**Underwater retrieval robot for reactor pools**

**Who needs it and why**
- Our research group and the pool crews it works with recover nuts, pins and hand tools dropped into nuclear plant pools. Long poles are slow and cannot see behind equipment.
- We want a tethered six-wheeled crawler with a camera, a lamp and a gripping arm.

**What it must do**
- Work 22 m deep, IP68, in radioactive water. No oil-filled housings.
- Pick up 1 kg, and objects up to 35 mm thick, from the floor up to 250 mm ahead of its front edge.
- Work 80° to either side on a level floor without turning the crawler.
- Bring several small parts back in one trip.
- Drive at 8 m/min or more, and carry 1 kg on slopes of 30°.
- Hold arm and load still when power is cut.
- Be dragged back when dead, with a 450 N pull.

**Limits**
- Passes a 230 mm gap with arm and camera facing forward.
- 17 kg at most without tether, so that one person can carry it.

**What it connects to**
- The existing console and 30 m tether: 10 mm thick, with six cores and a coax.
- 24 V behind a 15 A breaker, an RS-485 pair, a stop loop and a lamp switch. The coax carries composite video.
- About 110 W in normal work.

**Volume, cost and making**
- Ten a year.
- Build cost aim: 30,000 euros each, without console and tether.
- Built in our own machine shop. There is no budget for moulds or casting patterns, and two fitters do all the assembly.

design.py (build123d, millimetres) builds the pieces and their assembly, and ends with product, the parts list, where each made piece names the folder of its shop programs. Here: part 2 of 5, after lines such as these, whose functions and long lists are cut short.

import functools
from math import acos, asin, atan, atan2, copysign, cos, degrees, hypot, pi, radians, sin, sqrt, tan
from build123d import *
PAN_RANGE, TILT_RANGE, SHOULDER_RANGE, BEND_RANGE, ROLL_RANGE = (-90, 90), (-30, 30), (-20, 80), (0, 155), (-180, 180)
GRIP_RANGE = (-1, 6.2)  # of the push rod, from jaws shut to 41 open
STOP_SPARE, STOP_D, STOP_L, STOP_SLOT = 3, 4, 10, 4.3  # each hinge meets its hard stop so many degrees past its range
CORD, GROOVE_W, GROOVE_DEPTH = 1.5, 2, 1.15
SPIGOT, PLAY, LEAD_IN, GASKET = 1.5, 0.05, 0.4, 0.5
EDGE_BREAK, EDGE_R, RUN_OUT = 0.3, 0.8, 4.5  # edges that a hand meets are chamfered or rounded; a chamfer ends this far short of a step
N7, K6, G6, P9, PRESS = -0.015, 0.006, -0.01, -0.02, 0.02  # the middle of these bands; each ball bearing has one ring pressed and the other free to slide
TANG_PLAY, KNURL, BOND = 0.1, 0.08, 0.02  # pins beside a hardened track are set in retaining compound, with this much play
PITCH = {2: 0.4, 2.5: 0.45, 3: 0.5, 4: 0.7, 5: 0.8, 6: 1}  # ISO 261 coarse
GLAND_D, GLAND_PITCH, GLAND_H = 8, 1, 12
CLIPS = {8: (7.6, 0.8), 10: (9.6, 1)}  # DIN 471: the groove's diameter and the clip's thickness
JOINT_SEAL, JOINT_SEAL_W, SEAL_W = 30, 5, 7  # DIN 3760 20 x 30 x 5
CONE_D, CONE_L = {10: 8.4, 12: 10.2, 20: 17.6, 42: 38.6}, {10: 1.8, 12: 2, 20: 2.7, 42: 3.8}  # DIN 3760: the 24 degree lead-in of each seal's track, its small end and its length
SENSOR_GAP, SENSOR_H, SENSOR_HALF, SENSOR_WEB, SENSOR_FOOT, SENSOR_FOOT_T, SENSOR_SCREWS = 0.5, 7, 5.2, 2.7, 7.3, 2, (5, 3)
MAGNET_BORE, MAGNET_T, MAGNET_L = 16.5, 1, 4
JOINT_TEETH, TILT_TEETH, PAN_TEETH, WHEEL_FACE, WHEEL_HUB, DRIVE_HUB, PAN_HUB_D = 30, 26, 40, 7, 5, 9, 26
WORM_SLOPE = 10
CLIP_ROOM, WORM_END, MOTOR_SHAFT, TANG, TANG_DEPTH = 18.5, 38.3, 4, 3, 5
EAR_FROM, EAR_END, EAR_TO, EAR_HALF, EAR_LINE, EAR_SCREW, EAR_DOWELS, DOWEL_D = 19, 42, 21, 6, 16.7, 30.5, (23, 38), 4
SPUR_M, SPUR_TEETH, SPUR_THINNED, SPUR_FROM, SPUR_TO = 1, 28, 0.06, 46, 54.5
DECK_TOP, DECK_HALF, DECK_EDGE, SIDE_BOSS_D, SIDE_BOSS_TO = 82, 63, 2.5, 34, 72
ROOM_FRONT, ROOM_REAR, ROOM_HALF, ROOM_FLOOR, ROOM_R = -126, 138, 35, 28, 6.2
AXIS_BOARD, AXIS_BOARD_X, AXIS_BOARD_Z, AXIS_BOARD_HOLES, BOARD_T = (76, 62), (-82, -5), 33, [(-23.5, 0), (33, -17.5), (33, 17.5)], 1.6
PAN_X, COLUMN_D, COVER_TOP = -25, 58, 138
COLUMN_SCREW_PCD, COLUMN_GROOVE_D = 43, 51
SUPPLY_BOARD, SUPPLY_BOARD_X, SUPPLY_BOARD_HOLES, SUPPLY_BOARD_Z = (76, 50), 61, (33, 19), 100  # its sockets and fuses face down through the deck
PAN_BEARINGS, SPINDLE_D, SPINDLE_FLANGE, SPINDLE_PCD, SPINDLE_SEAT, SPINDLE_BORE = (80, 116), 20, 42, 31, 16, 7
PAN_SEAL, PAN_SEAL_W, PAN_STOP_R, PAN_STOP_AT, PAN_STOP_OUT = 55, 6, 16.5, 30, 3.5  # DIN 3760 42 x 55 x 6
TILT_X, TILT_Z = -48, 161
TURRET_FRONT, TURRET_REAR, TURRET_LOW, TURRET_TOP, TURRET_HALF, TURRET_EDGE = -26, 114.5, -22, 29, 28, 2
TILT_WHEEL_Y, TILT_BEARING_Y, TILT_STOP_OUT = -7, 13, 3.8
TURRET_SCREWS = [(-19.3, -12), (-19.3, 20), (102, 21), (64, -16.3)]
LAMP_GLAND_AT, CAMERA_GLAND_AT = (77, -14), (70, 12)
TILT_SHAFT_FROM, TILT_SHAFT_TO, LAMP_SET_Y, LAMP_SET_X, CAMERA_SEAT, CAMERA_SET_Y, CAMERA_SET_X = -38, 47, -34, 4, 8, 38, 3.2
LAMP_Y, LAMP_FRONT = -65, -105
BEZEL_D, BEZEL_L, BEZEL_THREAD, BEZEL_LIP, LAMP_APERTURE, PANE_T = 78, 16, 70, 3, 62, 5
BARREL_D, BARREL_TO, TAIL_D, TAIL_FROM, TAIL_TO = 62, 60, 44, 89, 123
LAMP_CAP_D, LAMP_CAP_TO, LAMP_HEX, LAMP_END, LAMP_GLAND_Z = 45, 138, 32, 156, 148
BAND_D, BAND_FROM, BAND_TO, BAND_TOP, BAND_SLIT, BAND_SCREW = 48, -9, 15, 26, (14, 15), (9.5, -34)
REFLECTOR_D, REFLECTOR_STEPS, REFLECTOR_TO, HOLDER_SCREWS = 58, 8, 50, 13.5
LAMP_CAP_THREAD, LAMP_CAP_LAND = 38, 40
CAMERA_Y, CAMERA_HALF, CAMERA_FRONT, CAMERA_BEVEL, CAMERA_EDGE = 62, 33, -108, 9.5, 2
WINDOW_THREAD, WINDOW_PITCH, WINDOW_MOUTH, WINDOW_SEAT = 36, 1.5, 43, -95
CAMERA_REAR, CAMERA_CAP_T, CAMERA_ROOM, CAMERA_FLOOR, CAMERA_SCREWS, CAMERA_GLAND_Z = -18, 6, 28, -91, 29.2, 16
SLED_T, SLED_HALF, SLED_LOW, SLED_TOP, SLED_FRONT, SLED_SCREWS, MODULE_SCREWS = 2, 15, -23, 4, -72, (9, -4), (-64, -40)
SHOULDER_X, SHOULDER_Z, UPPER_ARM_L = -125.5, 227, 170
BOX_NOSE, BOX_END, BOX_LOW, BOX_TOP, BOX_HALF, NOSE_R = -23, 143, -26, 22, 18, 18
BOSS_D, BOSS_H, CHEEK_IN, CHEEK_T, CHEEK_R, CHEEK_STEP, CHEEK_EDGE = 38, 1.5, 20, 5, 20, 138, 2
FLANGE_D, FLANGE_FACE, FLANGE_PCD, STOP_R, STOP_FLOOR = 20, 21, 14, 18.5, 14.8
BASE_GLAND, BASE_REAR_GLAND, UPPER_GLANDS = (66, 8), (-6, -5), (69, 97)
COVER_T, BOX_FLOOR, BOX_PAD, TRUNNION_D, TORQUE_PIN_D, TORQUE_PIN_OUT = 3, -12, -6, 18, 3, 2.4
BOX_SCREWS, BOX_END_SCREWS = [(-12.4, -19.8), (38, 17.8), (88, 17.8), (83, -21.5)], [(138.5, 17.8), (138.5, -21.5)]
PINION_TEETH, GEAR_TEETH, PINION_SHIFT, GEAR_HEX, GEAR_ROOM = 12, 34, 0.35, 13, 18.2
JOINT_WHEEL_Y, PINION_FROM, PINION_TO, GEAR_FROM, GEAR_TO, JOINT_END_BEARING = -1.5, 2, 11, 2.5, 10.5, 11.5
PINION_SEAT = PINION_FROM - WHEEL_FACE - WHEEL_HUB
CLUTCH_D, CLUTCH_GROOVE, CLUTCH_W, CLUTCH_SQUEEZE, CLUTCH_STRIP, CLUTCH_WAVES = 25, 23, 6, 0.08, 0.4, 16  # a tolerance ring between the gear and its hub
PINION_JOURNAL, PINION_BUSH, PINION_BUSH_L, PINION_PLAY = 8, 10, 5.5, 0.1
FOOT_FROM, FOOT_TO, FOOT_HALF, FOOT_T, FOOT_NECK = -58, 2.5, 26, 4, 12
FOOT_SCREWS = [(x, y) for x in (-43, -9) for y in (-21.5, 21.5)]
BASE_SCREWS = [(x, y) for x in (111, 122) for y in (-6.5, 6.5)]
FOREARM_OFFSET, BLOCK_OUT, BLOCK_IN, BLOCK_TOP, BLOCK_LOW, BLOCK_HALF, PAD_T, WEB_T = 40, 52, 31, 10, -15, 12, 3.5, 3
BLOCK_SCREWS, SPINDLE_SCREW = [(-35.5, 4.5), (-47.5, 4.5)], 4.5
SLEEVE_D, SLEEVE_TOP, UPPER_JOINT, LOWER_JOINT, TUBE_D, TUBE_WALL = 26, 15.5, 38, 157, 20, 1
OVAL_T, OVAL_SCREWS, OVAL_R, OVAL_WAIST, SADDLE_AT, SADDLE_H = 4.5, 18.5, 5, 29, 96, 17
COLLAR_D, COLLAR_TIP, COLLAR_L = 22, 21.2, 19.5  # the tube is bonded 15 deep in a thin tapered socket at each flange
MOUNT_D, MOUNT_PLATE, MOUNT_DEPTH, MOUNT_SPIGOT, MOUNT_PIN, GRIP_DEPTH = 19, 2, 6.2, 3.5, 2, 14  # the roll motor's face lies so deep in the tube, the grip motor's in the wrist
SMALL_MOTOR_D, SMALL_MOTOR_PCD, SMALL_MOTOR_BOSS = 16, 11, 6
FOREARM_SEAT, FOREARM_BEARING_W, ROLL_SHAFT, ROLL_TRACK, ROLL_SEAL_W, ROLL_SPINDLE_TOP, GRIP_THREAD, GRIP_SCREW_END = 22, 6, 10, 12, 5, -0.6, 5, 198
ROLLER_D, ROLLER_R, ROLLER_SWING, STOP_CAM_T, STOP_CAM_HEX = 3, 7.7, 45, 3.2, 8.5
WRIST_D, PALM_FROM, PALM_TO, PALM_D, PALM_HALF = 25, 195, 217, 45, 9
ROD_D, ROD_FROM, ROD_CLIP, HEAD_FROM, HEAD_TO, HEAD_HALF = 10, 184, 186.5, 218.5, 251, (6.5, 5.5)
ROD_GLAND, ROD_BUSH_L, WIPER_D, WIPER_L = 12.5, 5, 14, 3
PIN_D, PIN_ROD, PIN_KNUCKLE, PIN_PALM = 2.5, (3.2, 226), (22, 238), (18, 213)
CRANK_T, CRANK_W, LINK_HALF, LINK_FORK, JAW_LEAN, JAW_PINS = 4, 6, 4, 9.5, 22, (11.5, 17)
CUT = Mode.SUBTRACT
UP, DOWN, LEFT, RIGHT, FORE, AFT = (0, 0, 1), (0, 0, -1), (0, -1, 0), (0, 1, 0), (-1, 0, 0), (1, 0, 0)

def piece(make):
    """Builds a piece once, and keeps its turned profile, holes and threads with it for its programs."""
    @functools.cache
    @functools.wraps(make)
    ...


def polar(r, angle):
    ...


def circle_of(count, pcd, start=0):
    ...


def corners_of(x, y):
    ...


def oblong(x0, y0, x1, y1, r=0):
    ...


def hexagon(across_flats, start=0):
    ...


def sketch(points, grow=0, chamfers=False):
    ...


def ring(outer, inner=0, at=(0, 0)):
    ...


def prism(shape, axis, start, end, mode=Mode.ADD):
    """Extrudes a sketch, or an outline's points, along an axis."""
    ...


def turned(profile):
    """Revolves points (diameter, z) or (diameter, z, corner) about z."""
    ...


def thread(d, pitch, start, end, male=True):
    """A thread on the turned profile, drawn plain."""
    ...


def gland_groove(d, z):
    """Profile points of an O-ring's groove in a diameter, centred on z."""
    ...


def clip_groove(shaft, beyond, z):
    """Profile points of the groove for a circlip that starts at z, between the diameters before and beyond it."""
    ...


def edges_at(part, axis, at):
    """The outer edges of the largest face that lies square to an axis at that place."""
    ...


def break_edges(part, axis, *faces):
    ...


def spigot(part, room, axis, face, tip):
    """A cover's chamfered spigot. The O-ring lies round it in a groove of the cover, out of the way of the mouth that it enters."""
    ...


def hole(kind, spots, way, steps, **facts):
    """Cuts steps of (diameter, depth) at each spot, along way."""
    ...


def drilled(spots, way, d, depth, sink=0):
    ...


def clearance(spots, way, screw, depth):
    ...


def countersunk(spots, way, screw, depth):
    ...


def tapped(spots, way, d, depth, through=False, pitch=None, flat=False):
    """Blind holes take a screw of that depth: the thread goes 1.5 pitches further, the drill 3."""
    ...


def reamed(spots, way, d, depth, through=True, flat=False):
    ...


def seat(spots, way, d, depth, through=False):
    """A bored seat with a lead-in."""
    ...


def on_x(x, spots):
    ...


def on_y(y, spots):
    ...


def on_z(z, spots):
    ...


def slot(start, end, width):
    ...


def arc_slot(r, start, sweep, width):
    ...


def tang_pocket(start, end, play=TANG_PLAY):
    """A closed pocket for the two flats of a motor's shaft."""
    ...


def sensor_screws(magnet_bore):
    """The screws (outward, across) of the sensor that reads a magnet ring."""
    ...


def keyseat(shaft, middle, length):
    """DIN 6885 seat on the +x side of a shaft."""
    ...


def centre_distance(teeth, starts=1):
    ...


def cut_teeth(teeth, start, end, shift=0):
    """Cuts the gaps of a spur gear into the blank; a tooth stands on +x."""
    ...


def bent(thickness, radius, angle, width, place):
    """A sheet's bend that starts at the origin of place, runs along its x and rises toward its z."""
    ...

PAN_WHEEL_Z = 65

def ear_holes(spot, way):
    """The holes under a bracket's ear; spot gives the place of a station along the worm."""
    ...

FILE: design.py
def bare_board(size, holes):
    prism(oblong(-size[0] / 2, -size[1] / 2, size[0] / 2, size[1] / 2, 2), "z", 0, BOARD_T)
    drilled(on_z(0, holes), UP, 3.2, BOARD_T)


@piece
def make_axis_board():
    with BuildPart() as part:
        bare_board(AXIS_BOARD, AXIS_BOARD_HOLES)
    return part.part


@piece
def make_arm_board():
    with BuildPart() as part:
        bare_board(AXIS_BOARD, AXIS_BOARD_HOLES)
    return part.part


@piece
def make_supply_board():
    with BuildPart() as part:
        bare_board(SUPPLY_BOARD, corners_of(*SUPPLY_BOARD_HOLES))
    return part.part


# ======================================================================== Pan and tilt

TURRET_Z = TILT_Z + TURRET_LOW
FLANGE_LOW, PAN_TOP, PAN_NUT = TURRET_Z - 10, PAN_BEARINGS[1] + 7, PAN_WHEEL_Z - WHEEL_FACE / 2 - 8
PAN_LEDGE, PAN_HUB = FLANGE_LOW - 0.5, PAN_WHEEL_Z + WHEEL_FACE / 2 + WHEEL_HUB


@piece
def make_column():
    with BuildPart() as part:
        # Inside: seats of two 6804 bearings and of the seal, and the slot of the stop pin
        turned([(32 + N7, DECK_TOP, LEAD_IN), (COLUMN_D, DECK_TOP, 0.3), (COLUMN_D, COVER_TOP, 0.6), (PAN_SEAL, COVER_TOP, LEAD_IN), (PAN_SEAL, COVER_TOP - PAN_SEAL_W), (44, COVER_TOP - PAN_SEAL_W),
                (44, PAN_LEDGE), (26, PAN_LEDGE), (26, PAN_TOP + 0.1), (32 + N7, PAN_TOP + 0.1)])
        swing = PAN_RANGE[1] + STOP_SPARE
        prism(arc_slot(PAN_STOP_R, PAN_STOP_AT - swing, 2 * swing, STOP_SLOT), "z", PAN_LEDGE - PAN_STOP_OUT, PAN_LEDGE, CUT)
        tapped(on_z(DECK_TOP, circle_of(4, COLUMN_SCREW_PCD, 45)), UP, 4, 6.5)
    return part.part


@piece
def make_pan_spacer():
    with BuildPart() as part:
        turned([(27, PAN_BEARINGS[0] + 7), (31.8, PAN_BEARINGS[0] + 7, 0.3), (31.8, PAN_BEARINGS[1], 0.3), (27, PAN_BEARINGS[1])])
    return part.part


@piece
def make_inner_pan_spacer():  # the nut clamps wheel, collar, inner rings and this against the spindle's shoulder
    (low, high), bore = (PAN_BEARINGS[0] + 7, PAN_BEARINGS[1]), SPINDLE_D + 2 * PLAY
    with BuildPart() as part:
        turned([(bore, low, 0.3), (23.4, low), (23.4, low + 1), (26.4, low + 1, 0.5), (26.4, high - 1, 0.5), (23.4, high - 1), (23.4, high), (bore, high, 0.5)])
    return part.part


@piece
def make_pan_collar():  # between the wheel's hub and the lower bearing
    with BuildPart() as part:
        turned([(SPINDLE_SEAT + PLAY, PAN_HUB, 0.3), (23.4, PAN_HUB, 0.3), (23.4, PAN_BEARINGS[0], 0.3), (SPINDLE_SEAT + PLAY, PAN_BEARINGS[0], 0.3)])
    return part.part


PAN_KEY, PAN_TRACK = PAN_WHEEL_Z + WHEEL_HUB / 2, FLANGE_LOW + CONE_L[SPINDLE_FLANGE]


@piece
def make_pan_spindle():
    with BuildPart() as part:
        turned([(SPINDLE_BORE, PAN_NUT, 0.8), (SPINDLE_SEAT, PAN_NUT, 0.7), (SPINDLE_SEAT, PAN_BEARINGS[0] + 0.5), (SPINDLE_D + G6, PAN_BEARINGS[0] + 0.5, 0.5), (SPINDLE_D + G6, PAN_TOP), (22, PAN_TOP),
                (22, FLANGE_LOW), (CONE_D[SPINDLE_FLANGE], FLANGE_LOW), (SPINDLE_FLANGE, PAN_TRACK), (SPINDLE_FLANGE, TURRET_Z),
                (14 - PLAY, TURRET_Z), (14 - PLAY, TURRET_Z + 3, 0.4), (SPINDLE_BORE, TURRET_Z + 3, 0.8)])
        thread(SPINDLE_SEAT, 1, PAN_NUT, PAN_NUT + 9)
        keyseat(SPINDLE_SEAT, PAN_KEY, 12)
        countersunk(on_z(FLANGE_LOW, circle_of(6, SPINDLE_PCD)), UP, 3, TURRET_Z - FLANGE_LOW)
        reamed([(*polar(PAN_STOP_R, PAN_STOP_AT), FLANGE_LOW)], UP, STOP_D + BOND, STOP_L - PAN_STOP_OUT, through=False)
    return part.part


def along_tilt(s, h):
    """A point (x, z) in the turret, s along its sloped worm and h down toward the wheel."""
    (c, n), h = polar(1, WORM_SLOPE), h - centre_distance(TILT_TEETH)
    return s * c - h * n, -s * n - h * c


def worm_stage(room, nest, along_worm, middle, rim, face):
    """Hollows a box for a worm drive whose wheel lies at y = middle, with the seats of the joint's bearing and seal."""
    pad = middle + BOX_PAD
    prism(room, "y", pad, rim, CUT)
    prism(nest, "y", middle + BOX_FLOOR, pad, CUT)
    seat([(0, pad, 0)], LEFT, 24 + N7, 4)  # 6802 bearing
    seat([(0, face, 0)], RIGHT, JOINT_SEAL, JOINT_SEAL_W)
    prism(ring(FLANGE_D + 1), "y", face, pad, CUT)
    ear_holes(lambda s: on_y(pad, [along_worm(s, EAR_LINE)])[0], LEFT)


TURRET = oblong(TURRET_FRONT, TURRET_LOW, TURRET_REAR, TURRET_TOP, 4)
TURRET_TAIL = [(x, z, ROOM_R) for x, z in ((68, -11), (74, -15), (110.5, -15), (110.5, 14), (90, 14), (80, 22))]
TURRET_ROOM = [(-13.5, -15, ROOM_R), (55, -15, ROOM_R), (61, -11, ROOM_R), *TURRET_TAIL, (-13.5, 22, ROOM_R)]
TURRET_NEST = [(*along_tilt(12.2, 12.4), ROOM_R), (*along_tilt(44, 12.4), 3), (58, -11, ROOM_R), *TURRET_TAIL, (13, 22, ROOM_R)]
TURRET_RIM = TURRET_HALF - COVER_T
TILT_STOP = (BAND_TO + STOP_D / 2) / cos(radians(TILT_RANGE[1] + STOP_SPARE))  # the back of the lamp's bracket meets a pin here, tilted either way


@piece
def make_turret():
    with BuildPart() as part:
        prism(TURRET, "y", -TURRET_HALF, TURRET_RIM)
        chamfer(edges_at(part.part, "y", -TURRET_HALF), TURRET_EDGE)
        worm_stage(TURRET_ROOM, TURRET_NEST, along_tilt, TILT_WHEEL_Y, TURRET_RIM, -TURRET_HALF)
        reamed([(TILT_STOP, -TURRET_HALF, 0)], RIGHT, STOP_D - PRESS, STOP_L - TILT_STOP_OUT, through=False)
        tapped(on_y(TURRET_RIM, TURRET_SCREWS), LEFT, 3, 5)
        # Seat of the pan spindle
        seat([(-TILT_X, 0, TURRET_LOW)], UP, 14, 7.5, through=True)
        prism(ring(36 + 2 * GROOVE_W, 36, (-TILT_X, 0)), "z", TURRET_LOW, TURRET_LOW + GROOVE_DEPTH, CUT)
        tapped([(x - TILT_X, y, TURRET_LOW) for x, y in circle_of(6, SPINDLE_PCD)], UP, 3, 4)
        tapped([(x - TILT_X, y, TURRET_TOP) for x, y in FOOT_SCREWS], DOWN, 4, 4, flat=True)
        tapped([(*LAMP_GLAND_AT, TURRET_TOP)], DOWN, GLAND_D, 8, through=True, pitch=GLAND_PITCH)
    return part.part


@piece
def make_turret_cover():
    with BuildPart() as part:
        prism(TURRET, "y", TURRET_RIM, TURRET_HALF)
        chamfer(edges_at(part.part, "y", TURRET_HALF), TURRET_EDGE)
        spigot(part, TURRET_ROOM, "y", TURRET_RIM, TURRET_RIM - SPIGOT)
        # The boss reaches aft for the tilt's sensor.
        prism(slot((0, 0), (7, 0), 25.6), "y", TURRET_HALF - SEAL_W - 2, TURRET_RIM)
        prism(slot((0, 0), (7, 0), 23.6), "y", TILT_BEARING_Y + 1, TURRET_RIM)
        tapped(on_y(TILT_BEARING_Y + 1, sensor_screws(MAGNET_BORE)), RIGHT, 2, 4)
        seat([(0, TILT_BEARING_Y + 1, 0)], RIGHT, 19, 4.1)  # 6800 bearing
        seat([(0, TURRET_HALF, 0)], LEFT, 22, SEAL_W)  # DIN 3760 10 x 22 x 7
        prism(ring(17), "y", TILT_BEARING_Y, TURRET_HALF, CUT)
        countersunk(on_y(TURRET_HALF, TURRET_SCREWS), LEFT, 3, COVER_T)
        tapped(on_y(TURRET_HALF, [CAMERA_GLAND_AT]), LEFT, GLAND_D, COVER_T + SPIGOT, through=True, pitch=GLAND_PITCH)
    return part.part


def journal(middle):
    """Profile of a joint's shaft from the lead-in of its seal track to the start of the 6802's seat."""
    return [(FLANGE_D, middle - 10 - CONE_L[FLANGE_D]), (CONE_D[FLANGE_D], middle - 10), (15 + G6, middle - 10)]


CLIP_Y, TILT_SHOULDER = TILT_BEARING_Y + 5, TURRET_HALF + 1
TILT_FACE, TILT_KEY, TILT_MAGNET = TILT_WHEEL_Y - WHEEL_FACE / 2, TILT_WHEEL_Y + WHEEL_HUB / 2, TILT_BEARING_Y + 1 - SENSOR_H


@piece
def make_tilt_shaft():
    wheel, track, end = TILT_FACE - 0.1, 10 - PLAY, CAMERA_SEAT - PLAY
    with BuildPart() as part:
        # It steps down to the right, so that the bearing passes the seal's track, and the seal the camera's flat, untouched.
        turned([(0, TILT_SHAFT_FROM), (12 - PLAY, TILT_SHAFT_FROM, 0.5), (12 - PLAY, -TILT_SHOULDER), (FLANGE_D, -TILT_SHOULDER, 0.3), *journal(TILT_WHEEL_Y), (15 + G6, wheel, LEAD_IN), (10 + K6, wheel),
                *clip_groove(10 + K6, track, CLIP_Y), (track, TILT_SHOULDER - CONE_L[10]), (CONE_D[10], TILT_SHOULDER), (end, TILT_SHOULDER), (end, TILT_SHAFT_TO, 0.4), (0, TILT_SHAFT_TO)])
        keyseat(10, TILT_KEY, 10)
        prism(ring(4.1, at=(0, LAMP_SET_Y)), "x", LAMP_SET_X, 6, CUT)  # the lamp's set screw stands in this pocket, and carries the stop's torque in shear
        prism(oblong(-6, CAMERA_SET_Y - 2.6, 6, CAMERA_SET_Y + 2.6), "x", CAMERA_SET_X, 6, CUT)
    return part.part


@piece
def make_tilt_collar():  # between the 6802 and the wheel's face
    with BuildPart() as part:
        turned([(15 + PLAY, TILT_WHEEL_Y - 5), (17.8, TILT_WHEEL_Y - 5), (17.8, TILT_FACE), (15 + PLAY, TILT_FACE)])
    return part.part


@piece
def make_tilt_spacer():  # it carries the magnet ring
    start, bore, flange, seat_d = TILT_FACE + WHEEL_FACE + WHEEL_HUB, 10 + PLAY, MAGNET_BORE + 2 * MAGNET_T, MAGNET_BORE - PLAY
    with BuildPart() as part:
        turned([(bore, start, 0.3), (flange, start), (flange, TILT_MAGNET), (seat_d, TILT_MAGNET), (seat_d, TILT_MAGNET + MAGNET_L, 0.3), (12.6, TILT_MAGNET + MAGNET_L), (12.6, TILT_BEARING_Y), (bore, TILT_BEARING_Y, 0.3)])
    return part.part


# ======================================================================== Lamp and camera

PANE_SEAT, CAP_LAND = BEZEL_LIP + PANE_T, TAIL_TO - 6


@piece
def make_lamp_bezel():
    with BuildPart() as part:
        turned([(LAMP_APERTURE, 0, 2), (BEZEL_D, 0, 1.5), (BEZEL_D, BEZEL_L, 1), (BEZEL_THREAD, BEZEL_L), (BEZEL_THREAD, PANE_SEAT - 1), (BEZEL_THREAD - 1, PANE_SEAT - 1),
                (BEZEL_THREAD - 1, BEZEL_LIP - GASKET), (LAMP_APERTURE, BEZEL_LIP - GASKET)])
        thread(BEZEL_THREAD, 1, BEZEL_L, PANE_SEAT - 1, male=False)
    return part.part


@piece
def make_lamp_body():
    rebate = REFLECTOR_D + 2 * GROOVE_W
    with BuildPart() as part:
        turned([(rebate, PANE_SEAT), (BEZEL_THREAD, PANE_SEAT, 0.6), (BEZEL_THREAD, BEZEL_L - 0.5, 0.6), (BARREL_D, BEZEL_L - 0.5), (BARREL_D, BARREL_TO), (TAIL_D, TAIL_FROM), (TAIL_D, TAIL_TO, 0.4),
                # Inside
                (LAMP_CAP_LAND, TAIL_TO, 0.6), (LAMP_CAP_LAND, CAP_LAND), (LAMP_CAP_THREAD, CAP_LAND), (LAMP_CAP_THREAD, CAP_LAND - 8), (39, CAP_LAND - 8), (39, TAIL_FROM - 1), (56, BARREL_TO - 1),
                (56, PANE_SEAT + 4), (REFLECTOR_D + 0.1, PANE_SEAT + 4), (REFLECTOR_D + 0.1, PANE_SEAT + GROOVE_DEPTH), (rebate, PANE_SEAT + GROOVE_DEPTH)])
        thread(BEZEL_THREAD, 1, PANE_SEAT, BEZEL_L - 0.5)
        thread(LAMP_CAP_THREAD, 1, CAP_LAND, CAP_LAND - 8, male=False)
    return part.part


@piece
def make_lamp_cap():
    start, land = CAP_LAND - 7, LAMP_CAP_LAND - PLAY
    with BuildPart() as part:
        turned([(30, start, 0.5), (LAMP_CAP_THREAD, start, 0.6), (LAMP_CAP_THREAD, CAP_LAND - 1.7), (36.4, CAP_LAND - 1.7), (36.4, CAP_LAND + 0.3), (land, CAP_LAND + 0.3, 0.3), *gland_groove(land, CAP_LAND + 3),
                (land, TAIL_TO), (LAMP_CAP_D, TAIL_TO, 0.8), (LAMP_CAP_D, LAMP_CAP_TO, 0.8), (37, LAMP_CAP_TO), (37, LAMP_END, 2), (0, LAMP_END),
                (0, LAMP_END - 3), (24, LAMP_END - 3), (24, LAMP_CAP_TO - 3), (30, LAMP_CAP_TO - 3)])
        thread(LAMP_CAP_THREAD, 1, start, CAP_LAND - 1.7)
        prism(ring(LAMP_CAP_D) - sketch(hexagon(LAMP_HEX, 30)), "z", LAMP_CAP_TO, LAMP_END, CUT)
        tapped([(-LAMP_HEX / 2, 0, LAMP_GLAND_Z)], AFT, GLAND_D, 5, through=True, pitch=GLAND_PITCH)
    return part.part


@piece
def make_reflector():
    rim, floor = PANE_SEAT + 4, REFLECTOR_TO - 6
    step = lambda k: (53 - 31 * (k / REFLECTOR_STEPS) ** 1.6, rim + (floor - rim) * k / REFLECTOR_STEPS)
    facets = [p for k in range(REFLECTOR_STEPS, 0, -1) for p in (step(k), (step(k - 1)[0] - 0.9, step(k - 1)[1])) if k > 1 or p == step(k)]
    with BuildPart() as part:
        turned([(55, PANE_SEAT), (REFLECTOR_D, PANE_SEAT, 0.3), (REFLECTOR_D, rim), (55.4, rim), (55.4, 25), (34, REFLECTOR_TO), (13, REFLECTOR_TO), (13, floor), *facets, step(0)])
        tapped([(0, y, REFLECTOR_TO) for y in (-HOLDER_SCREWS, HOLDER_SCREWS)], DOWN, 2.5, 4)
    return part.part


@piece
def make_lamp_bracket():
    inner, low = -TILT_SHOULDER, -13
    with BuildSketch() as face:
        add(ring(BAND_D, at=(LAMP_Y, 0)))
        add(sketch([(LAMP_Y + 13, low), (inner, low, 2), (inner, BAND_TOP, 2), (LAMP_Y + 20, BAND_TOP, 2), (LAMP_Y + 13, BAND_TOP - 8)]))
        fillet([v for v in face.vertices() if abs(hypot(v.X - LAMP_Y, v.Y) - BAND_D / 2) < 1e-4 and v.X > LAMP_Y and abs(v.Y) > 1], 4.2)
    with BuildPart() as part:
        prism(face.sketch, "x", BAND_FROM, BAND_TO)
        seat([(BAND_TO, LAMP_Y, 0)], FORE, TAIL_D, BAND_TO - BAND_FROM, through=True)
        # Hub, set screw and clamp
        reamed([(0, inner, 0)], LEFT, 12, 15)
        tapped([(BAND_TO, LAMP_SET_Y, 0)], FORE, 4, BAND_TO - 5.5, through=True)
        prism(oblong(LAMP_Y + 10, BAND_SLIT[0], inner, BAND_SLIT[1]), "x", BAND_FROM, BAND_TO, CUT)
        clearance([(*BAND_SCREW, BAND_TOP)], DOWN, 4, BAND_TOP - BAND_SLIT[1])
        tapped([(*BAND_SCREW, BAND_SLIT[0])], DOWN, 4, 8)
    return part.part


CAMERA_SQUARE = [p for x, y in corners_of(1, 1) for p in [(x * CAMERA_HALF, y * (CAMERA_HALF - CAMERA_EDGE)), (x * (CAMERA_HALF - CAMERA_EDGE), y * CAMERA_HALF)][::x * y]]
CAMERA_POCKET = oblong(-CAMERA_ROOM, -CAMERA_ROOM, CAMERA_ROOM, CAMERA_ROOM, 10.2)
CAMERA_BACK, CAMERA_INNER = CAMERA_REAR + CAMERA_CAP_T, CAMERA_REAR - SPIGOT


@piece
def make_camera_housing():
    with BuildPart() as part:
        prism(oblong(-CAMERA_HALF, -CAMERA_HALF, CAMERA_HALF, CAMERA_HALF), "x", CAMERA_FRONT, CAMERA_REAR)
        chamfer(edges_at(part.part, "x", CAMERA_FRONT), CAMERA_BEVEL)
        prism(CAMERA_SQUARE, "x", CAMERA_FRONT, CAMERA_REAR, Mode.INTERSECT)
        depth, mouth, core = WINDOW_SEAT - CAMERA_FRONT, (WINDOW_MOUTH - WINDOW_THREAD) / 2, WINDOW_THREAD - WINDOW_PITCH
        hole("tap", [(CAMERA_FRONT, 0, 0)], AFT, [(WINDOW_MOUTH, 0), (WINDOW_THREAD, mouth), (WINDOW_THREAD, depth - 3), (core, depth - 3), (core, depth)],
             d=WINDOW_THREAD, pitch=WINDOW_PITCH, depth=depth - 3, drill=depth, through=False, flat=True)
        prism(ring(24), "x", WINDOW_SEAT, CAMERA_FLOOR, CUT)
        # Window groove and room
        prism(ring(27 + 2 * GROOVE_W, 27), "x", WINDOW_SEAT, WINDOW_SEAT + GROOVE_DEPTH, CUT)
        prism(CAMERA_POCKET, "x", CAMERA_FLOOR, CAMERA_REAR, CUT)
        tapped(on_x(CAMERA_REAR, corners_of(CAMERA_SCREWS, CAMERA_SCREWS)), FORE, 3, 6)
    return part.part


@piece
def make_window_ring():
    with BuildPart() as part:
        turned([(30, 0, 0.8), (WINDOW_THREAD, 0, 0.5), (WINDOW_THREAD, PANE_T, 0.5), (30, PANE_T)])
        thread(WINDOW_THREAD, WINDOW_PITCH, 0, PANE_T)
        prism(oblong(-WINDOW_THREAD, -1.1, WINDOW_THREAD, 1.1), "z", 0, 1, CUT)  # for the key
    return part.part


@piece
def make_camera_cap():
    lug = TILT_SHAFT_TO - CAMERA_Y
    with BuildPart() as part:
        prism(CAMERA_SQUARE, "x", CAMERA_REAR, CAMERA_BACK)
        spigot(part, CAMERA_POCKET, "x", CAMERA_REAR, CAMERA_INNER)
        prism([(-CAMERA_HALF, -10), (lug, -10, 2), (lug, 10, 2), (-CAMERA_HALF, 10)], "x", CAMERA_BACK, 10)
        reamed([(0, -CAMERA_HALF, 0)], RIGHT, CAMERA_SEAT, lug + CAMERA_HALF)
        tapped([(10, CAMERA_SET_Y - CAMERA_Y, 0)], FORE, 4, 7, through=True)
        clearance(on_x(CAMERA_BACK, corners_of(CAMERA_SCREWS, CAMERA_SCREWS)), FORE, 3, CAMERA_CAP_T)
        tapped([(CAMERA_BACK, 0, CAMERA_GLAND_Z)], FORE, GLAND_D, CAMERA_CAP_T + SPIGOT, through=True, pitch=GLAND_PITCH)
        tapped([(CAMERA_INNER, y * SLED_SCREWS[0], SLED_SCREWS[1]) for y in (-1, 1)], AFT, 3, 4)
    return part.part


@piece
def make_camera_sled():
    knee = CAMERA_INNER - 2 * SLED_T
    with BuildPart() as part:
        prism(oblong(SLED_FRONT, -SLED_HALF, knee, SLED_HALF), "z", SLED_LOW, SLED_LOW + SLED_T)
        bent(SLED_T, SLED_T, 90, 2 * SLED_HALF, Pos(knee, 0, SLED_LOW))
        prism(oblong(-SLED_HALF, SLED_LOW + 2 * SLED_T, SLED_HALF, SLED_TOP), "x", CAMERA_INNER - SLED_T, CAMERA_INNER)
        clearance([(x, 0, SLED_LOW) for x in MODULE_SCREWS], UP, 3, SLED_T)
        clearance([(CAMERA_INNER, y * SLED_SCREWS[0], SLED_SCREWS[1]) for y in (-1, 1)], FORE, 3, SLED_T)
    return part.part


# ======================================================================== Arm

BOX = [(BOX_NOSE, BOX_LOW, NOSE_R), (BOX_END, BOX_LOW, EDGE_R), (BOX_END, BOX_TOP, EDGE_R), (BOX_NOSE, BOX_TOP, NOSE_R)]
PINION_CENTRES = SPUR_M * (PINION_TEETH + GEAR_TEETH) / 2
PINION_AT = polar(PINION_CENTRES, WORM_SLOPE)


def along_arm(s, h):
    """A point (x, z) in an arm box, s along its sloped worm and h up toward the wheel."""
    (c, n), s, h = polar(1, WORM_SLOPE), s + PINION_CENTRES, h - centre_distance(JOINT_TEETH)
    return s * c - h * n, s * n + h * c


def screw_boss(x):
    """The room's upper wall dips round a cover screw."""
    return [(x + 9.5, GEAR_ROOM, 4.2), (x + 3, 12.6, 4.2), (x - 3, 12.6, 4.2), (x - 9.5, GEAR_ROOM, 4.2)]


# The floor lies low over both glands of the upper arm, where their cores turn aside under the motor.
BOX_TAIL = [*((x, z, 4.2) for x, z in ((73.5, -22), (80, -16.3), (86, -16.3), (92.5, -22), (102, -22), (108, -16), (139, -16), (139, 9), (130.5, GEAR_ROOM))), *screw_boss(BOX_SCREWS[2][0])]
BOX_ROOM = [(-GEAR_ROOM, -GEAR_ROOM, GEAR_ROOM), (6, -GEAR_ROOM, 4.2), (12, -22, 4.2), *BOX_TAIL, *screw_boss(BOX_SCREWS[1][0]), (-GEAR_ROOM, GEAR_ROOM, GEAR_ROOM)]
BOX_NEST = [(*along_arm(12.2, 12.4), ROOM_R), (39, -22, 4.2), *BOX_TAIL, (70, GEAR_ROOM, 4.2), (*along_arm(46, 12.4), 2)]
BOX_RIM, CHEEK_OUT = BOX_HALF - COVER_T, CHEEK_IN + CHEEK_T
PINION_FLOOR, PINION_ROOF = PINION_SEAT - PINION_PLAY - 1, PINION_TO + PINION_PLAY + 1  # where the flanges of the pinion's bushes lie
SHOULDER_SCREWS, ELBOW_SCREWS = 0, 90  # where the first of a cheek's three screws stands

@piece
def make_arm_foot():
    low, top = TILT_Z + TURRET_TOP, SHOULDER_Z + BOX_LOW
    with BuildPart() as part:
        prism(oblong(FOOT_FROM, -FOOT_HALF, FOOT_TO, FOOT_HALF, 3), "z", low, low + FOOT_T)
        prism(oblong(FOOT_FROM, -FOOT_NECK, FOOT_TO, FOOT_NECK), "z", low + FOOT_T, top)
        clearance(on_z(low + FOOT_T, FOOT_SCREWS), DOWN, 4, FOOT_T)
        countersunk([(SHOULDER_X + x, y, low) for x, y in BASE_SCREWS], UP, 4, top - low)
    return part.part


def arm_box(part, lowest, highest):
    """The box of base and upper arm. The stop pin runs in a closed slot, between two angles above the nose."""
    face, pad = -BOX_HALF - BOSS_H, JOINT_WHEEL_Y + BOX_PAD
    prism(BOX, "y", -BOX_HALF, BOX_RIM)
    break_edges(part, "y", -BOX_HALF)
    prism(ring(BOSS_D), "y", face, -BOX_HALF)
    prism(arc_slot(STOP_R, 180 - highest - STOP_SPARE, highest - lowest + 2 * STOP_SPARE, STOP_SLOT), "y", face, -STOP_FLOOR, CUT)
    # The room, with a recess for the wheel's hub, the seat of the pinion's bush and the holes of the joint's sensor
    worm_stage(BOX_ROOM, BOX_NEST, along_arm, JOINT_WHEEL_Y, BOX_RIM, face)
    prism(ring(17, at=PINION_AT), "y", PINION_FLOOR, pad, CUT)
    seat(on_y(PINION_FLOOR, [PINION_AT]), LEFT, PINION_BUSH, PINION_BUSH_L - 0.8)
    tapped([(-out, pad, side) for out, side in sensor_screws(MAGNET_BORE)], LEFT, 2, 4)
    tapped(on_y(BOX_RIM, BOX_SCREWS + BOX_END_SCREWS), LEFT, 3, 6)


def driven_cheek(x, first):
    """Where a left cheek takes its joint's flange, three screws, the three blind dowels that carry the torque, and the stop pin."""
    seat([(x, -CHEEK_IN, 0)], LEFT, FLANGE_D + PLAY, FLANGE_FACE - CHEEK_IN)
    countersunk([(x + u, -CHEEK_OUT, w) for u, w in circle_of(3, FLANGE_PCD, first)], RIGHT, 3, CHEEK_OUT - FLANGE_FACE)
    reamed([(x + u, -FLANGE_FACE, w) for u, w in circle_of(3, FLANGE_PCD, first + 60)], LEFT, TORQUE_PIN_D + BOND, TORQUE_PIN_OUT + 0.1, through=False, flat=True)
    reamed([(x - STOP_R, -CHEEK_OUT, 0)], RIGHT, STOP_D - PRESS, CHEEK_T)


def box_end(start):
    return [(start, BOX_LOW), *BOX[1:3], (start, BOX_TOP)]


def shoulder_cheek(start):
    return [(start, BOX_LOW), (UPPER_ARM_L + CHEEK_R, BOX_LOW, CHEEK_R), (UPPER_ARM_L + CHEEK_R, BOX_TOP, CHEEK_R), (start, BOX_TOP)]


@piece
def make_arm_base():
    with BuildPart() as part:
        arm_box(part, *SHOULDER_RANGE)
        tapped([(*BASE_GLAND, BOX_TOP)], DOWN, GLAND_D, BOX_TOP - GEAR_ROOM, through=True, pitch=GLAND_PITCH)
        tapped([(BOX_END, *BASE_REAR_GLAND)], FORE, GLAND_D, 4, through=True, pitch=GLAND_PITCH)
        tapped(on_z(BOX_LOW, BASE_SCREWS), UP, 4, 7, flat=True)
    return part.part


@piece
def make_upper_arm():
    with BuildPart() as part:
        arm_box(part, 90 - BEND_RANGE[1], 90 - BEND_RANGE[0])
        prism(shoulder_cheek(CHEEK_STEP), "y", -CHEEK_OUT, -CHEEK_IN)
        break_edges(part, "y", -CHEEK_OUT, -CHEEK_IN)
        # The step from box to cheek, where the chamfers run out, and its bevel
        prism(box_end(CHEEK_STEP), "y", -CHEEK_IN, -BOX_HALF)
        prism(box_end(CHEEK_STEP - RUN_OUT), "y", -BOX_HALF, EDGE_BREAK - BOX_HALF)
        prism(oblong(CHEEK_STEP, BOX_LOW, BOX_END + RUN_OUT, BOX_TOP), "y", -CHEEK_IN - EDGE_BREAK, -CHEEK_IN)
        prism([(CHEEK_STEP, -CHEEK_OUT), (CHEEK_STEP + CHEEK_EDGE, -CHEEK_OUT), (CHEEK_STEP, CHEEK_EDGE - CHEEK_OUT)], "z", BOX_LOW, BOX_TOP, CUT)
        driven_cheek(UPPER_ARM_L, SHOULDER_SCREWS)
        tapped([(x, 0, BOX_LOW) for x in UPPER_GLANDS], UP, GLAND_D, 4.6, through=True, pitch=GLAND_PITCH)
    return part.part


@piece
def make_arm_cover():
    with BuildPart() as part:
        prism(BOX, "y", BOX_RIM, BOX_HALF)
        break_edges(part, "y", BOX_HALF)
        prism(ring(30), "y", BOX_HALF, CHEEK_IN - 1.1)
        prism(ring(TRUNNION_D - PLAY), "y", BOX_HALF, CHEEK_OUT)
        chamfer(edges_at(part.part, "y", CHEEK_OUT), LEAD_IN)
        spigot(part, BOX_ROOM, "y", BOX_RIM, BOX_RIM - SPIGOT)
        prism(slot((0, 0), PINION_AT, 25), "y", PINION_ROOF, BOX_RIM)
        seat([(0, PINION_ROOF, 0)], RIGHT, 21, JOINT_END_BEARING + 5.1 - PINION_ROOF)  # 6801 bearing
        seat(on_y(PINION_ROOF, [PINION_AT]), RIGHT, PINION_BUSH, PINION_BUSH_L - 0.8)
        prism(ring(16), "y", PINION_ROOF, CHEEK_IN + 1, CUT)
        countersunk(on_y(BOX_HALF, BOX_SCREWS + BOX_END_SCREWS), LEFT, 3, COVER_T)
    return part.part


GEAR_HUB, SHAFT_END, SHAFT_WASHER_T = JOINT_WHEEL_Y - 5, JOINT_END_BEARING + 4.9, 1.2


@piece
def make_joint_shaft():
    step = JOINT_END_BEARING - 0.2
    with BuildPart() as part:
        turned([(0, -FLANGE_FACE), (FLANGE_D, -FLANGE_FACE, 0.3), *journal(JOINT_WHEEL_Y), (15 + G6, step, 0.8), (12 + K6, step), (12 + K6, SHAFT_END, LEAD_IN), (0, SHAFT_END)])
        prism(ring(FLANGE_D) - sketch(hexagon(GEAR_HEX - PLAY)), "z", GEAR_HUB - 0.2, step, CUT)
        tapped([(0, 0, SHAFT_END)], DOWN, 5, 7)
        tapped(on_z(-FLANGE_FACE, circle_of(3, FLANGE_PCD)), UP, 3, 4.5)
        reamed(on_z(-FLANGE_FACE, circle_of(3, FLANGE_PCD, 60)), UP, TORQUE_PIN_D + BOND, 8 - TORQUE_PIN_OUT, through=False)
    return part.part


# Overload clutch. The gear sits on its hub by a tolerance ring, which slips at 16 to 19 N m in the shoulder and at 10.5 to 13 in the elbow, above each drive's peak.
# Driven into a step, the elbow gives at 47 N on the tool: 870 N on the roll bearings, 4.7 N m on the bronze wheel, 11 N m at the tube's socket. The sensor reads the hub, and so stays true.
JOINT_MAGNET, CLUTCH_FROM = JOINT_WHEEL_Y + BOX_PAD + SENSOR_H - MAGNET_L, (GEAR_FROM + GEAR_TO - CLUTCH_W) / 2


@piece
def make_clutch_hub():
    seat_d, shoulder, land, low, high = MAGNET_BORE - PLAY, MAGNET_BORE + 2 * MAGNET_T, CLUTCH_D - PLAY, CLUTCH_FROM - 0.1, CLUTCH_FROM + CLUTCH_W + 0.1
    with BuildPart() as part:
        turned([(GEAR_HEX, GEAR_HUB), (seat_d, GEAR_HUB), (seat_d, JOINT_MAGNET + MAGNET_L), (shoulder, JOINT_MAGNET + MAGNET_L), (shoulder, GEAR_FROM), (land, GEAR_FROM, 0.3),
                (land, low), (CLUTCH_GROOVE, low), (CLUTCH_GROOVE, high), (land, high), (land, GEAR_TO), (28, GEAR_TO), (28, GEAR_TO + 0.6), (16.8, GEAR_TO + 0.6), (16.8, JOINT_END_BEARING), (GEAR_HEX, JOINT_END_BEARING)])
        prism(hexagon(GEAR_HEX), "z", GEAR_HUB, JOINT_END_BEARING, CUT)
    return part.part


# At the shoulder's 10 N m the case-hardened teeth see 1230 MPa on the flank and 260 at the root, the hexagon 45 MPa, and the bronze wheel 3.7 N m and 420 MPa.
@piece
def make_joint_gear():
    tip = SPUR_M * (GEAR_TEETH + 2 - 2 * PINION_SHIFT)
    with BuildPart() as part:
        turned([(CLUTCH_D, GEAR_FROM), (tip, GEAR_FROM), (tip, GEAR_TO), (CLUTCH_D, GEAR_TO, 0.5)])
        cut_teeth(GEAR_TEETH, GEAR_FROM, GEAR_TO, -PINION_SHIFT)
    return part.part


PINION_KEY, PINION_ENDS = (PINION_SEAT + PINION_FROM) / 2, (PINION_SEAT - PINION_BUSH_L, PINION_TO + PINION_BUSH_L)


@piece
def make_pinion():  # the worm wheel is pressed on over its key
    tip, journal_d, (low, high) = SPUR_M * (PINION_TEETH + 2 + 2 * PINION_SHIFT), PINION_JOURNAL + G6, PINION_ENDS
    with BuildPart() as part:
        turned([(0, low), (journal_d, low, LEAD_IN), (journal_d, PINION_SEAT + 0.1), (10 + PRESS, PINION_SEAT + 0.1, LEAD_IN), (10 + PRESS, PINION_FROM), (tip, PINION_FROM), (tip, PINION_TO),
                (journal_d, PINION_TO), (journal_d, high, LEAD_IN), (0, high)])
        cut_teeth(PINION_TEETH, PINION_FROM, PINION_TO, PINION_SHIFT)
        keyseat(10, PINION_KEY, 10)
    return part.part


@piece
def make_shoulder_cheek():
    with BuildPart() as part:
        prism(shoulder_cheek(BOX_END - 10), "y", CHEEK_IN, CHEEK_OUT)
        prism(oblong(BOX_END - 10, BOX_LOW, BOX_END, BOX_TOP), "y", BOX_HALF, CHEEK_IN)
        seat([(UPPER_ARM_L, CHEEK_IN, 0)], RIGHT, TRUNNION_D + 2, CHEEK_T, through=True)
        countersunk(on_y(CHEEK_OUT, BOX_END_SCREWS), LEFT, 3, CHEEK_OUT - BOX_HALF)
    return part.part


def elbow_cheek(part, side):
    """A cranked plate: a strip to the elbow, a web that bears on the block, and a pad on the block's side."""
    r, outer, pad = 14.5, side * CHEEK_OUT, side * (BLOCK_HALF + PAD_T)
    prism([(-BLOCK_IN, BLOCK_LOW), (r, BLOCK_LOW, r), (r, r, r), (-4, r, 10), (-18, BLOCK_TOP, 10), (-BLOCK_IN, BLOCK_TOP)], "y", side * CHEEK_IN, outer)
    prism(oblong(-BLOCK_IN, BLOCK_LOW, WEB_T - BLOCK_IN, BLOCK_TOP), "y", side * (BLOCK_HALF - 2), outer)
    prism(oblong(-BLOCK_OUT, BLOCK_LOW, -BLOCK_IN, BLOCK_TOP), "y", side * BLOCK_HALF, pad)
    chamfer(edges_at(part.part, "y", outer).sort_by(Axis.X)[0], CHEEK_EDGE)
    countersunk(on_y(pad, BLOCK_SCREWS), (0, -side, 0), 3, PAD_T)


@piece
def make_left_elbow_cheek():
    with BuildPart() as part:
        elbow_cheek(part, -1)
        driven_cheek(0, ELBOW_SCREWS)
    return part.part


@piece
def make_right_elbow_cheek():
    with BuildPart() as part:
        elbow_cheek(part, 1)
        seat([(0, CHEEK_IN, 0)], RIGHT, TRUNNION_D + 2, CHEEK_T, through=True)
    return part.part


@piece
def make_elbow_block():
    with BuildPart() as part:
        prism(oblong(-BLOCK_OUT, BLOCK_LOW, -BLOCK_IN, BLOCK_TOP), "y", -BLOCK_HALF, BLOCK_HALF)
        for side in (-1, 1):
            tapped(on_y(side * BLOCK_HALF, BLOCK_SCREWS), (0, -side, 0), 3, 4.5)
        reamed([(-FOREARM_OFFSET, 0, BLOCK_LOW)], UP, ROLL_SHAFT, -BLOCK_LOW, through=False, flat=True)  # the spindle stands on its floor
        countersunk([(-BLOCK_OUT, 0, -SPINDLE_SCREW)], AFT, 3, BLOCK_OUT - FOREARM_OFFSET - 4.5)
    return part.part


# ======================================================================== Forearm and gripper

OVAL_D = 2 * (OVAL_SCREWS + OVAL_R)
OVAL_SPOTS = [(-OVAL_SCREWS, 0), (OVAL_SCREWS, 0)]
MOUNT_REBATE, MOUNT_L = FOREARM_SEAT + 2 * GROOVE_W, MOUNT_DEPTH + MOUNT_SPIGOT - 0.1
STOP_CAM = UPPER_JOINT - MOUNT_SPIGOT
ROLL_BEARINGS, ROLL_NUT = (STOP_CAM - 2 * FOREARM_BEARING_W, STOP_CAM - FOREARM_BEARING_W), STOP_CAM + STOP_CAM_T
ROLL_SPINDLE_END = ROLL_NUT + 4
TANG_GAP = UPPER_JOINT + MOUNT_DEPTH - ROLL_SPINDLE_END  # from a small motor's face to the piece that it turns


def oval(start, end):
    """Trims a turned flange to its two ears."""
    r = OVAL_WAIST / 2
    slant = degrees(acos((r - OVAL_R) / OVAL_SCREWS))
    tip, waist = OVAL_R * tan(radians(slant) / 2), r / sin(radians(slant))
    ears = [(OVAL_D / 2, -tip, OVAL_R), (OVAL_D / 2, tip, OVAL_R), (0, waist, r), (-OVAL_D / 2, tip, OVAL_R), (-OVAL_D / 2, -tip, OVAL_R), (0, -waist, r)]
    prism(ring(OVAL_D + 4) - sketch(ears), "z", start, end, CUT)


@piece
def make_roll_spindle():
    stub, journal_d, hex_end = ROLL_SHAFT - PRESS, ROLL_SHAFT + G6, ROLL_NUT - 1.3
    with BuildPart() as part:
        # The seal goes on last, over the stub and the cone.
        turned([(0, ROLL_SPINDLE_TOP), (stub, ROLL_SPINDLE_TOP, 0.8), (stub, -BLOCK_LOW), (CONE_D[ROLL_TRACK], -BLOCK_LOW), (ROLL_TRACK, CONE_L[ROLL_TRACK] - BLOCK_LOW), (ROLL_TRACK, ROLL_BEARINGS[0], 0.3),
                (journal_d, ROLL_BEARINGS[0]), (journal_d, hex_end, LEAD_IN), (6.9, hex_end), (6.9, ROLL_NUT - 0.1), (8, ROLL_NUT - 0.1), (8, ROLL_SPINDLE_END, 0.5), (0, ROLL_SPINDLE_END)])
        thread(8, 0.75, ROLL_SPINDLE_END, ROLL_NUT - 0.1)
        prism(ring(ROLL_TRACK) - sketch(hexagon(STOP_CAM_HEX - PLAY)), "z", STOP_CAM - 0.2, hex_end, CUT)
        tang_pocket(ROLL_SPINDLE_END - TANG_DEPTH, ROLL_SPINDLE_END, 2 * BOND)  # the flats are set in retaining compound; the roll's peak puts 9 MPa on it, and 117 on the shaft
        tapped([(stub / 2, 0, SPINDLE_SCREW)], FORE, 3, stub, through=True)
    return part.part


# Two 71900 bearings of 25 degrees stand back to back, preloaded by the spindle's nut. Their load centres lie 13.6 apart: 670 N at the elbow's peak and 870 when its clutch slips, against a static rating of 1100.
@piece
def make_roll_sleeve():
    back = UPPER_JOINT - OVAL_T
    with BuildPart() as part:
        turned([(FOREARM_SEAT, SLEEVE_TOP, LEAD_IN), (SLEEVE_D, SLEEVE_TOP, 0.5), (SLEEVE_D, back), (OVAL_D + 1, back), (OVAL_D + 1, UPPER_JOINT),
                # Rebate, seats of the bearings and of a 12 x 22 x 5 seal
                (MOUNT_REBATE, UPPER_JOINT), (MOUNT_REBATE, UPPER_JOINT - GROOVE_DEPTH), (FOREARM_SEAT + N7, UPPER_JOINT - GROOVE_DEPTH, 0.3), (FOREARM_SEAT + N7, ROLL_BEARINGS[0]), (17, ROLL_BEARINGS[0]),
                (17, SLEEVE_TOP + 6), (FOREARM_SEAT, SLEEVE_TOP + 6)])
        oval(back, UPPER_JOINT)
        clearance(on_z(UPPER_JOINT, OVAL_SPOTS), DOWN, 3, OVAL_T)
    return part.part


# The roll's stop: a loose roller lies half in a notch of the cam on the spindle and half in a groove of the motor's mount; the two arcs add up to a little over one turn.
@piece
def make_stop_cam():
    with BuildPart() as part:
        prism(ring(2 * ROLLER_R - 0.1), "z", 0, STOP_CAM_T)
        prism(arc_slot(ROLLER_R, -ROLLER_SWING, 2 * ROLLER_SWING, ROLLER_D + 0.2), "z", 0, STOP_CAM_T, CUT)
        prism(hexagon(STOP_CAM_HEX), "z", 0, STOP_CAM_T, CUT)
    return part.part


@piece
def make_motor_mount():  # z runs from the roll motor's face
    neck, room, swing = MOUNT_DEPTH - OVAL_T + 0.3, 2 * ROLLER_R + 0.1, ROLL_RANGE[1] + STOP_SPARE - ROLLER_SWING
    neck_d = TUBE_D - 2 * TUBE_WALL - 0.3
    with BuildPart() as part:
        turned([(SMALL_MOTOR_BOSS, 0), (neck_d, 0, 0.3), (neck_d, neck), (MOUNT_D - PLAY, neck, 0.3), (MOUNT_D - PLAY, MOUNT_DEPTH), (FOREARM_SEAT - PLAY, MOUNT_DEPTH), (FOREARM_SEAT - PLAY, MOUNT_L, 0.3),
                (room, MOUNT_L), (room, MOUNT_PLATE), (SMALL_MOTOR_BOSS, MOUNT_PLATE)])
        prism(arc_slot(ROLLER_R, 180 - swing, 2 * swing, ROLLER_D + 0.2), "z", MOUNT_L - STOP_CAM_T + 0.1, MOUNT_L, CUT)
        countersunk(on_z(MOUNT_PLATE, circle_of(2, SMALL_MOTOR_PCD, 90)), DOWN, 2, MOUNT_PLATE)
        reamed([((MOUNT_D - PLAY) / 2, 0, MOUNT_DEPTH - MOUNT_PIN)], FORE, MOUNT_PIN, 1.9)
    return part.part


GRIP_MOUNT_RIM = MOUNT_PLATE + 1.4


@piece
def make_grip_mount():  # a cup that carries the grip motor's head into the wrist, and holds the bearing's outer ring; z runs from the motor's face
    mouth, bore = 0.3 - GRIP_DEPTH - OVAL_T, SMALL_MOTOR_D + 0.2
    with BuildPart() as part:
        turned([(SMALL_MOTOR_BOSS, 0), (bore, 0), (bore, mouth, 0.3), (MOUNT_D - PLAY, mouth, 0.3), (MOUNT_D - PLAY, -GRIP_DEPTH), (FOREARM_SEAT - PLAY, -GRIP_DEPTH), (FOREARM_SEAT - PLAY, GRIP_MOUNT_RIM, 0.3),
                (18.4, GRIP_MOUNT_RIM), (18.4, MOUNT_PLATE), (SMALL_MOTOR_BOSS, MOUNT_PLATE)])
        countersunk(on_z(MOUNT_PLATE, circle_of(2, SMALL_MOTOR_PCD, 90)), DOWN, 2, MOUNT_PLATE)
        reamed([((MOUNT_D - PLAY) / 2, 0, -GRIP_DEPTH - MOUNT_PIN)], FORE, MOUNT_PIN, 1.6)
    return part.part


def collar():
    half = (MOUNT_PIN + BOND) / 2
    turned([(MOUNT_D, 0, 0.3), (OVAL_D + 1, 0), (OVAL_D + 1, OVAL_T), (COLLAR_D, OVAL_T), (COLLAR_TIP, COLLAR_L), (TUBE_D + PLAY, COLLAR_L, 0.3), (TUBE_D + PLAY, OVAL_T), (MOUNT_D, OVAL_T)])
    oval(0, OVAL_T)
    prism(oblong(-FOREARM_SEAT / 2, -half, -8, half, 0.8), "z", 0, 1.6 * MOUNT_PIN, CUT)  # for the pin that keeps the mount from turning


@piece
def make_upper_collar():
    with BuildPart() as part:
        collar()
        tapped(on_z(0, OVAL_SPOTS), UP, 3, OVAL_T, through=True)
    return part.part


@piece
def make_lower_collar():
    with BuildPart() as part:
        collar()
        clearance(on_z(0, OVAL_SPOTS), UP, 3, OVAL_T)
    return part.part


TUBE_FROM, TUBE_TO = UPPER_JOINT + OVAL_T, LOWER_JOINT - OVAL_T


@piece
def make_forearm_tube():
    with BuildPart() as part:
        prism(ring(TUBE_D, TUBE_D - 2 * TUBE_WALL), "z", TUBE_FROM, TUBE_TO)
        drilled([(-TUBE_D / 2, 0, SADDLE_AT)], AFT, 7, 2.5)
    return part.part


@piece
def make_gland_saddle():
    with BuildPart() as part:
        prism(oblong(-SADDLE_H, -6.5, -7.2, 6.5), "z", -8, 8)
        prism(ring(TUBE_D + PLAY), "z", -8, 8, CUT)
        tapped([(-SADDLE_H, 0, 0)], AFT, GLAND_D, 8, through=True, pitch=GLAND_PITCH)
    return part.part


GRIP_BEARING = LOWER_JOINT + GRIP_DEPTH + GRIP_MOUNT_RIM + 0.1
GRIP_CLIP, ROD_STOP = GRIP_BEARING + FOREARM_BEARING_W, ROD_CLIP + CLIPS[10][1] + GRIP_RANGE[1] + 0.1
# The rod slides in three polymer bushes, with an O-ring standing in each gap, behind a wiper. What the open rod bares to the water stays outside the O-rings
WIPER_AT = PALM_TO - WIPER_L
ROD_BUSHES = [WIPER_AT - ROD_BUSH_L - k * (ROD_BUSH_L + GROOVE_W) for k in (2, 1, 0)]


@piece
def make_rod_bush():
    bore, outside = ROD_D + PLAY, ROD_GLAND + PLAY
    with BuildPart() as part:
        turned([(bore, 0), (outside, 0, 0.3), (outside, ROD_BUSH_L), (bore, ROD_BUSH_L)])
    return part.part


@piece
def make_wrist():
    back, slot_half, land = LOWER_JOINT + OVAL_T, LINK_HALF + PLAY, ROD_D + 0.5
    with BuildPart() as part:
        turned([(MOUNT_REBATE, LOWER_JOINT), (OVAL_D + 1, LOWER_JOINT), (OVAL_D + 1, back), (WRIST_D, back), (WRIST_D, PALM_FROM), (PALM_D, PALM_FROM + 13), (PALM_D, PALM_TO, 1.5),
                # Seats of wiper and bushes, the shoulder that stops the rod's circlip with the jaws open, the seat of the motor's cup and a 6900 bearing, and the rebate
                (WIPER_D, PALM_TO, 0.3), (WIPER_D, WIPER_AT), (ROD_GLAND, WIPER_AT, 0.3), (ROD_GLAND, ROD_BUSHES[0]), (land, ROD_BUSHES[0]), (land, ROD_STOP), (17, ROD_STOP), (17, GRIP_CLIP),
                (FOREARM_SEAT, GRIP_CLIP), (FOREARM_SEAT, LOWER_JOINT + GROOVE_DEPTH, 0.3), (MOUNT_REBATE, LOWER_JOINT + GROOVE_DEPTH)])
        oval(LOWER_JOINT, back)
        for side in (-1, 1):
            prism(oblong(-PALM_D, side * PALM_HALF, PALM_D, side * PALM_D), "z", PALM_FROM, PALM_TO, CUT)
            prism(oblong(side * 11.5, -slot_half, side * PALM_D, slot_half, 2.7), "z", PIN_PALM[1] - 4.5, PALM_TO, CUT)
        reamed([(x * PIN_PALM[0], PALM_HALF, PIN_PALM[1]) for x in (-1, 1)], LEFT, PIN_D, 2 * PALM_HALF)
        tapped(on_z(LOWER_JOINT, OVAL_SPOTS), UP, 3, OVAL_T, through=True)
    return part.part


@piece
def make_lead_screw():
    start, shoulder = LOWER_JOINT + GRIP_DEPTH + TANG_GAP, GRIP_CLIP + 2
    with BuildPart() as part:
        turned([(0, start), (12.6, start, 0.3), (12.6, GRIP_BEARING), (10 + K6, GRIP_BEARING), *clip_groove(10 + K6, 10 + K6, GRIP_CLIP), (10 + K6, shoulder, LEAD_IN),
                (3.8, shoulder), (3.8, shoulder + 2), (GRIP_THREAD, shoulder + 2), (GRIP_THREAD, GRIP_SCREW_END, 0.6), (0, GRIP_SCREW_END)])
        thread(GRIP_THREAD, PITCH[GRIP_THREAD], GRIP_SCREW_END, shoulder + 2)
        tang_pocket(start, start + TANG_DEPTH)
    return part.part


@piece
def make_push_rod():
    rod = ROD_D - PLAY
    with BuildPart() as part:
        # It goes through its seals cone first, with a strip of tape in the circlip's groove that is taken out from inside
        turned([(0, ROD_FROM), (CONE_D[ROD_D], ROD_FROM), (rod, ROD_FROM + CONE_L[ROD_D]), *clip_groove(rod, rod, ROD_CLIP), (rod, HEAD_FROM), (17, HEAD_FROM), (17, HEAD_TO), (0, HEAD_TO)])
        prism(ring(20) - sketch(oblong(-HEAD_HALF[0], -HEAD_HALF[1], *HEAD_HALF, 1.5)), "z", HEAD_FROM, HEAD_TO, CUT)
        prism(oblong(-CRANK_T / 2 - PLAY, PIN_ROD[1] - 5, CRANK_T / 2 + PLAY, PIN_ROD[1] + 10, 1.6), "x", -10, 10, CUT)
        reamed([(x * PIN_ROD[0], HEAD_HALF[1], PIN_ROD[1]) for x in (-1, 1)], LEFT, PIN_D, 2 * HEAD_HALF[1])
        tapped([(0, 0, ROD_FROM)], UP, GRIP_THREAD, GRIP_SCREW_END - ROD_FROM + 1)
    return part.part


def on_finger(point):
    """A point of the gripper (across, along) seen from the knuckle, with z along the jaw."""
    x, z, lean = point[0] - PIN_KNUCKLE[0], point[1] - PIN_KNUCKLE[1], radians(JAW_LEAN)
    return x * cos(lean) + z * sin(lean), z * cos(lean) - x * sin(lean)


@piece
def make_bell_crank():
    heel = on_finger(PIN_ROD)
    with BuildSketch() as face:
        add(slot(heel, (0, 0), CRANK_W))
        add(slot((0, 0), (0, JAW_PINS[1]), CRANK_W))
        fillet([v for v in face.vertices() if -CRANK_W < v.X < -1 and 0 < v.Y < CRANK_W and hypot(v.X, v.Y) > CRANK_W / 2 + 0.1], 3.2)
    with BuildPart() as part:
        prism(face.sketch, "y", -CRANK_T / 2, CRANK_T / 2)
        reamed(on_y(CRANK_T / 2, [heel, (0, 0)]), LEFT, PIN_D + PLAY, CRANK_T)
        reamed(on_y(CRANK_T / 2, [(0, z) for z in JAW_PINS]), LEFT, PIN_D, CRANK_T)
    return part.part


LINK_L = hypot(PIN_KNUCKLE[0] - PIN_PALM[0], PIN_KNUCKLE[1] - PIN_PALM[1])


@piece
def make_finger_link():
    gap = CRANK_T / 2 + PLAY
    with BuildPart() as part:
        prism(slot((0, 0), (0, LINK_L), 6.4), "y", -LINK_HALF, LINK_HALF)
        prism(oblong(-gap, LINK_L - LINK_FORK, gap, LINK_L + LINK_FORK), "x", -5, 5, CUT)
        reamed([(0, LINK_HALF, 0)], LEFT, PIN_D + PLAY, 2 * LINK_HALF)
        reamed([(0, LINK_HALF, LINK_L)], LEFT, PIN_D, 2 * LINK_HALF)
    return part.part
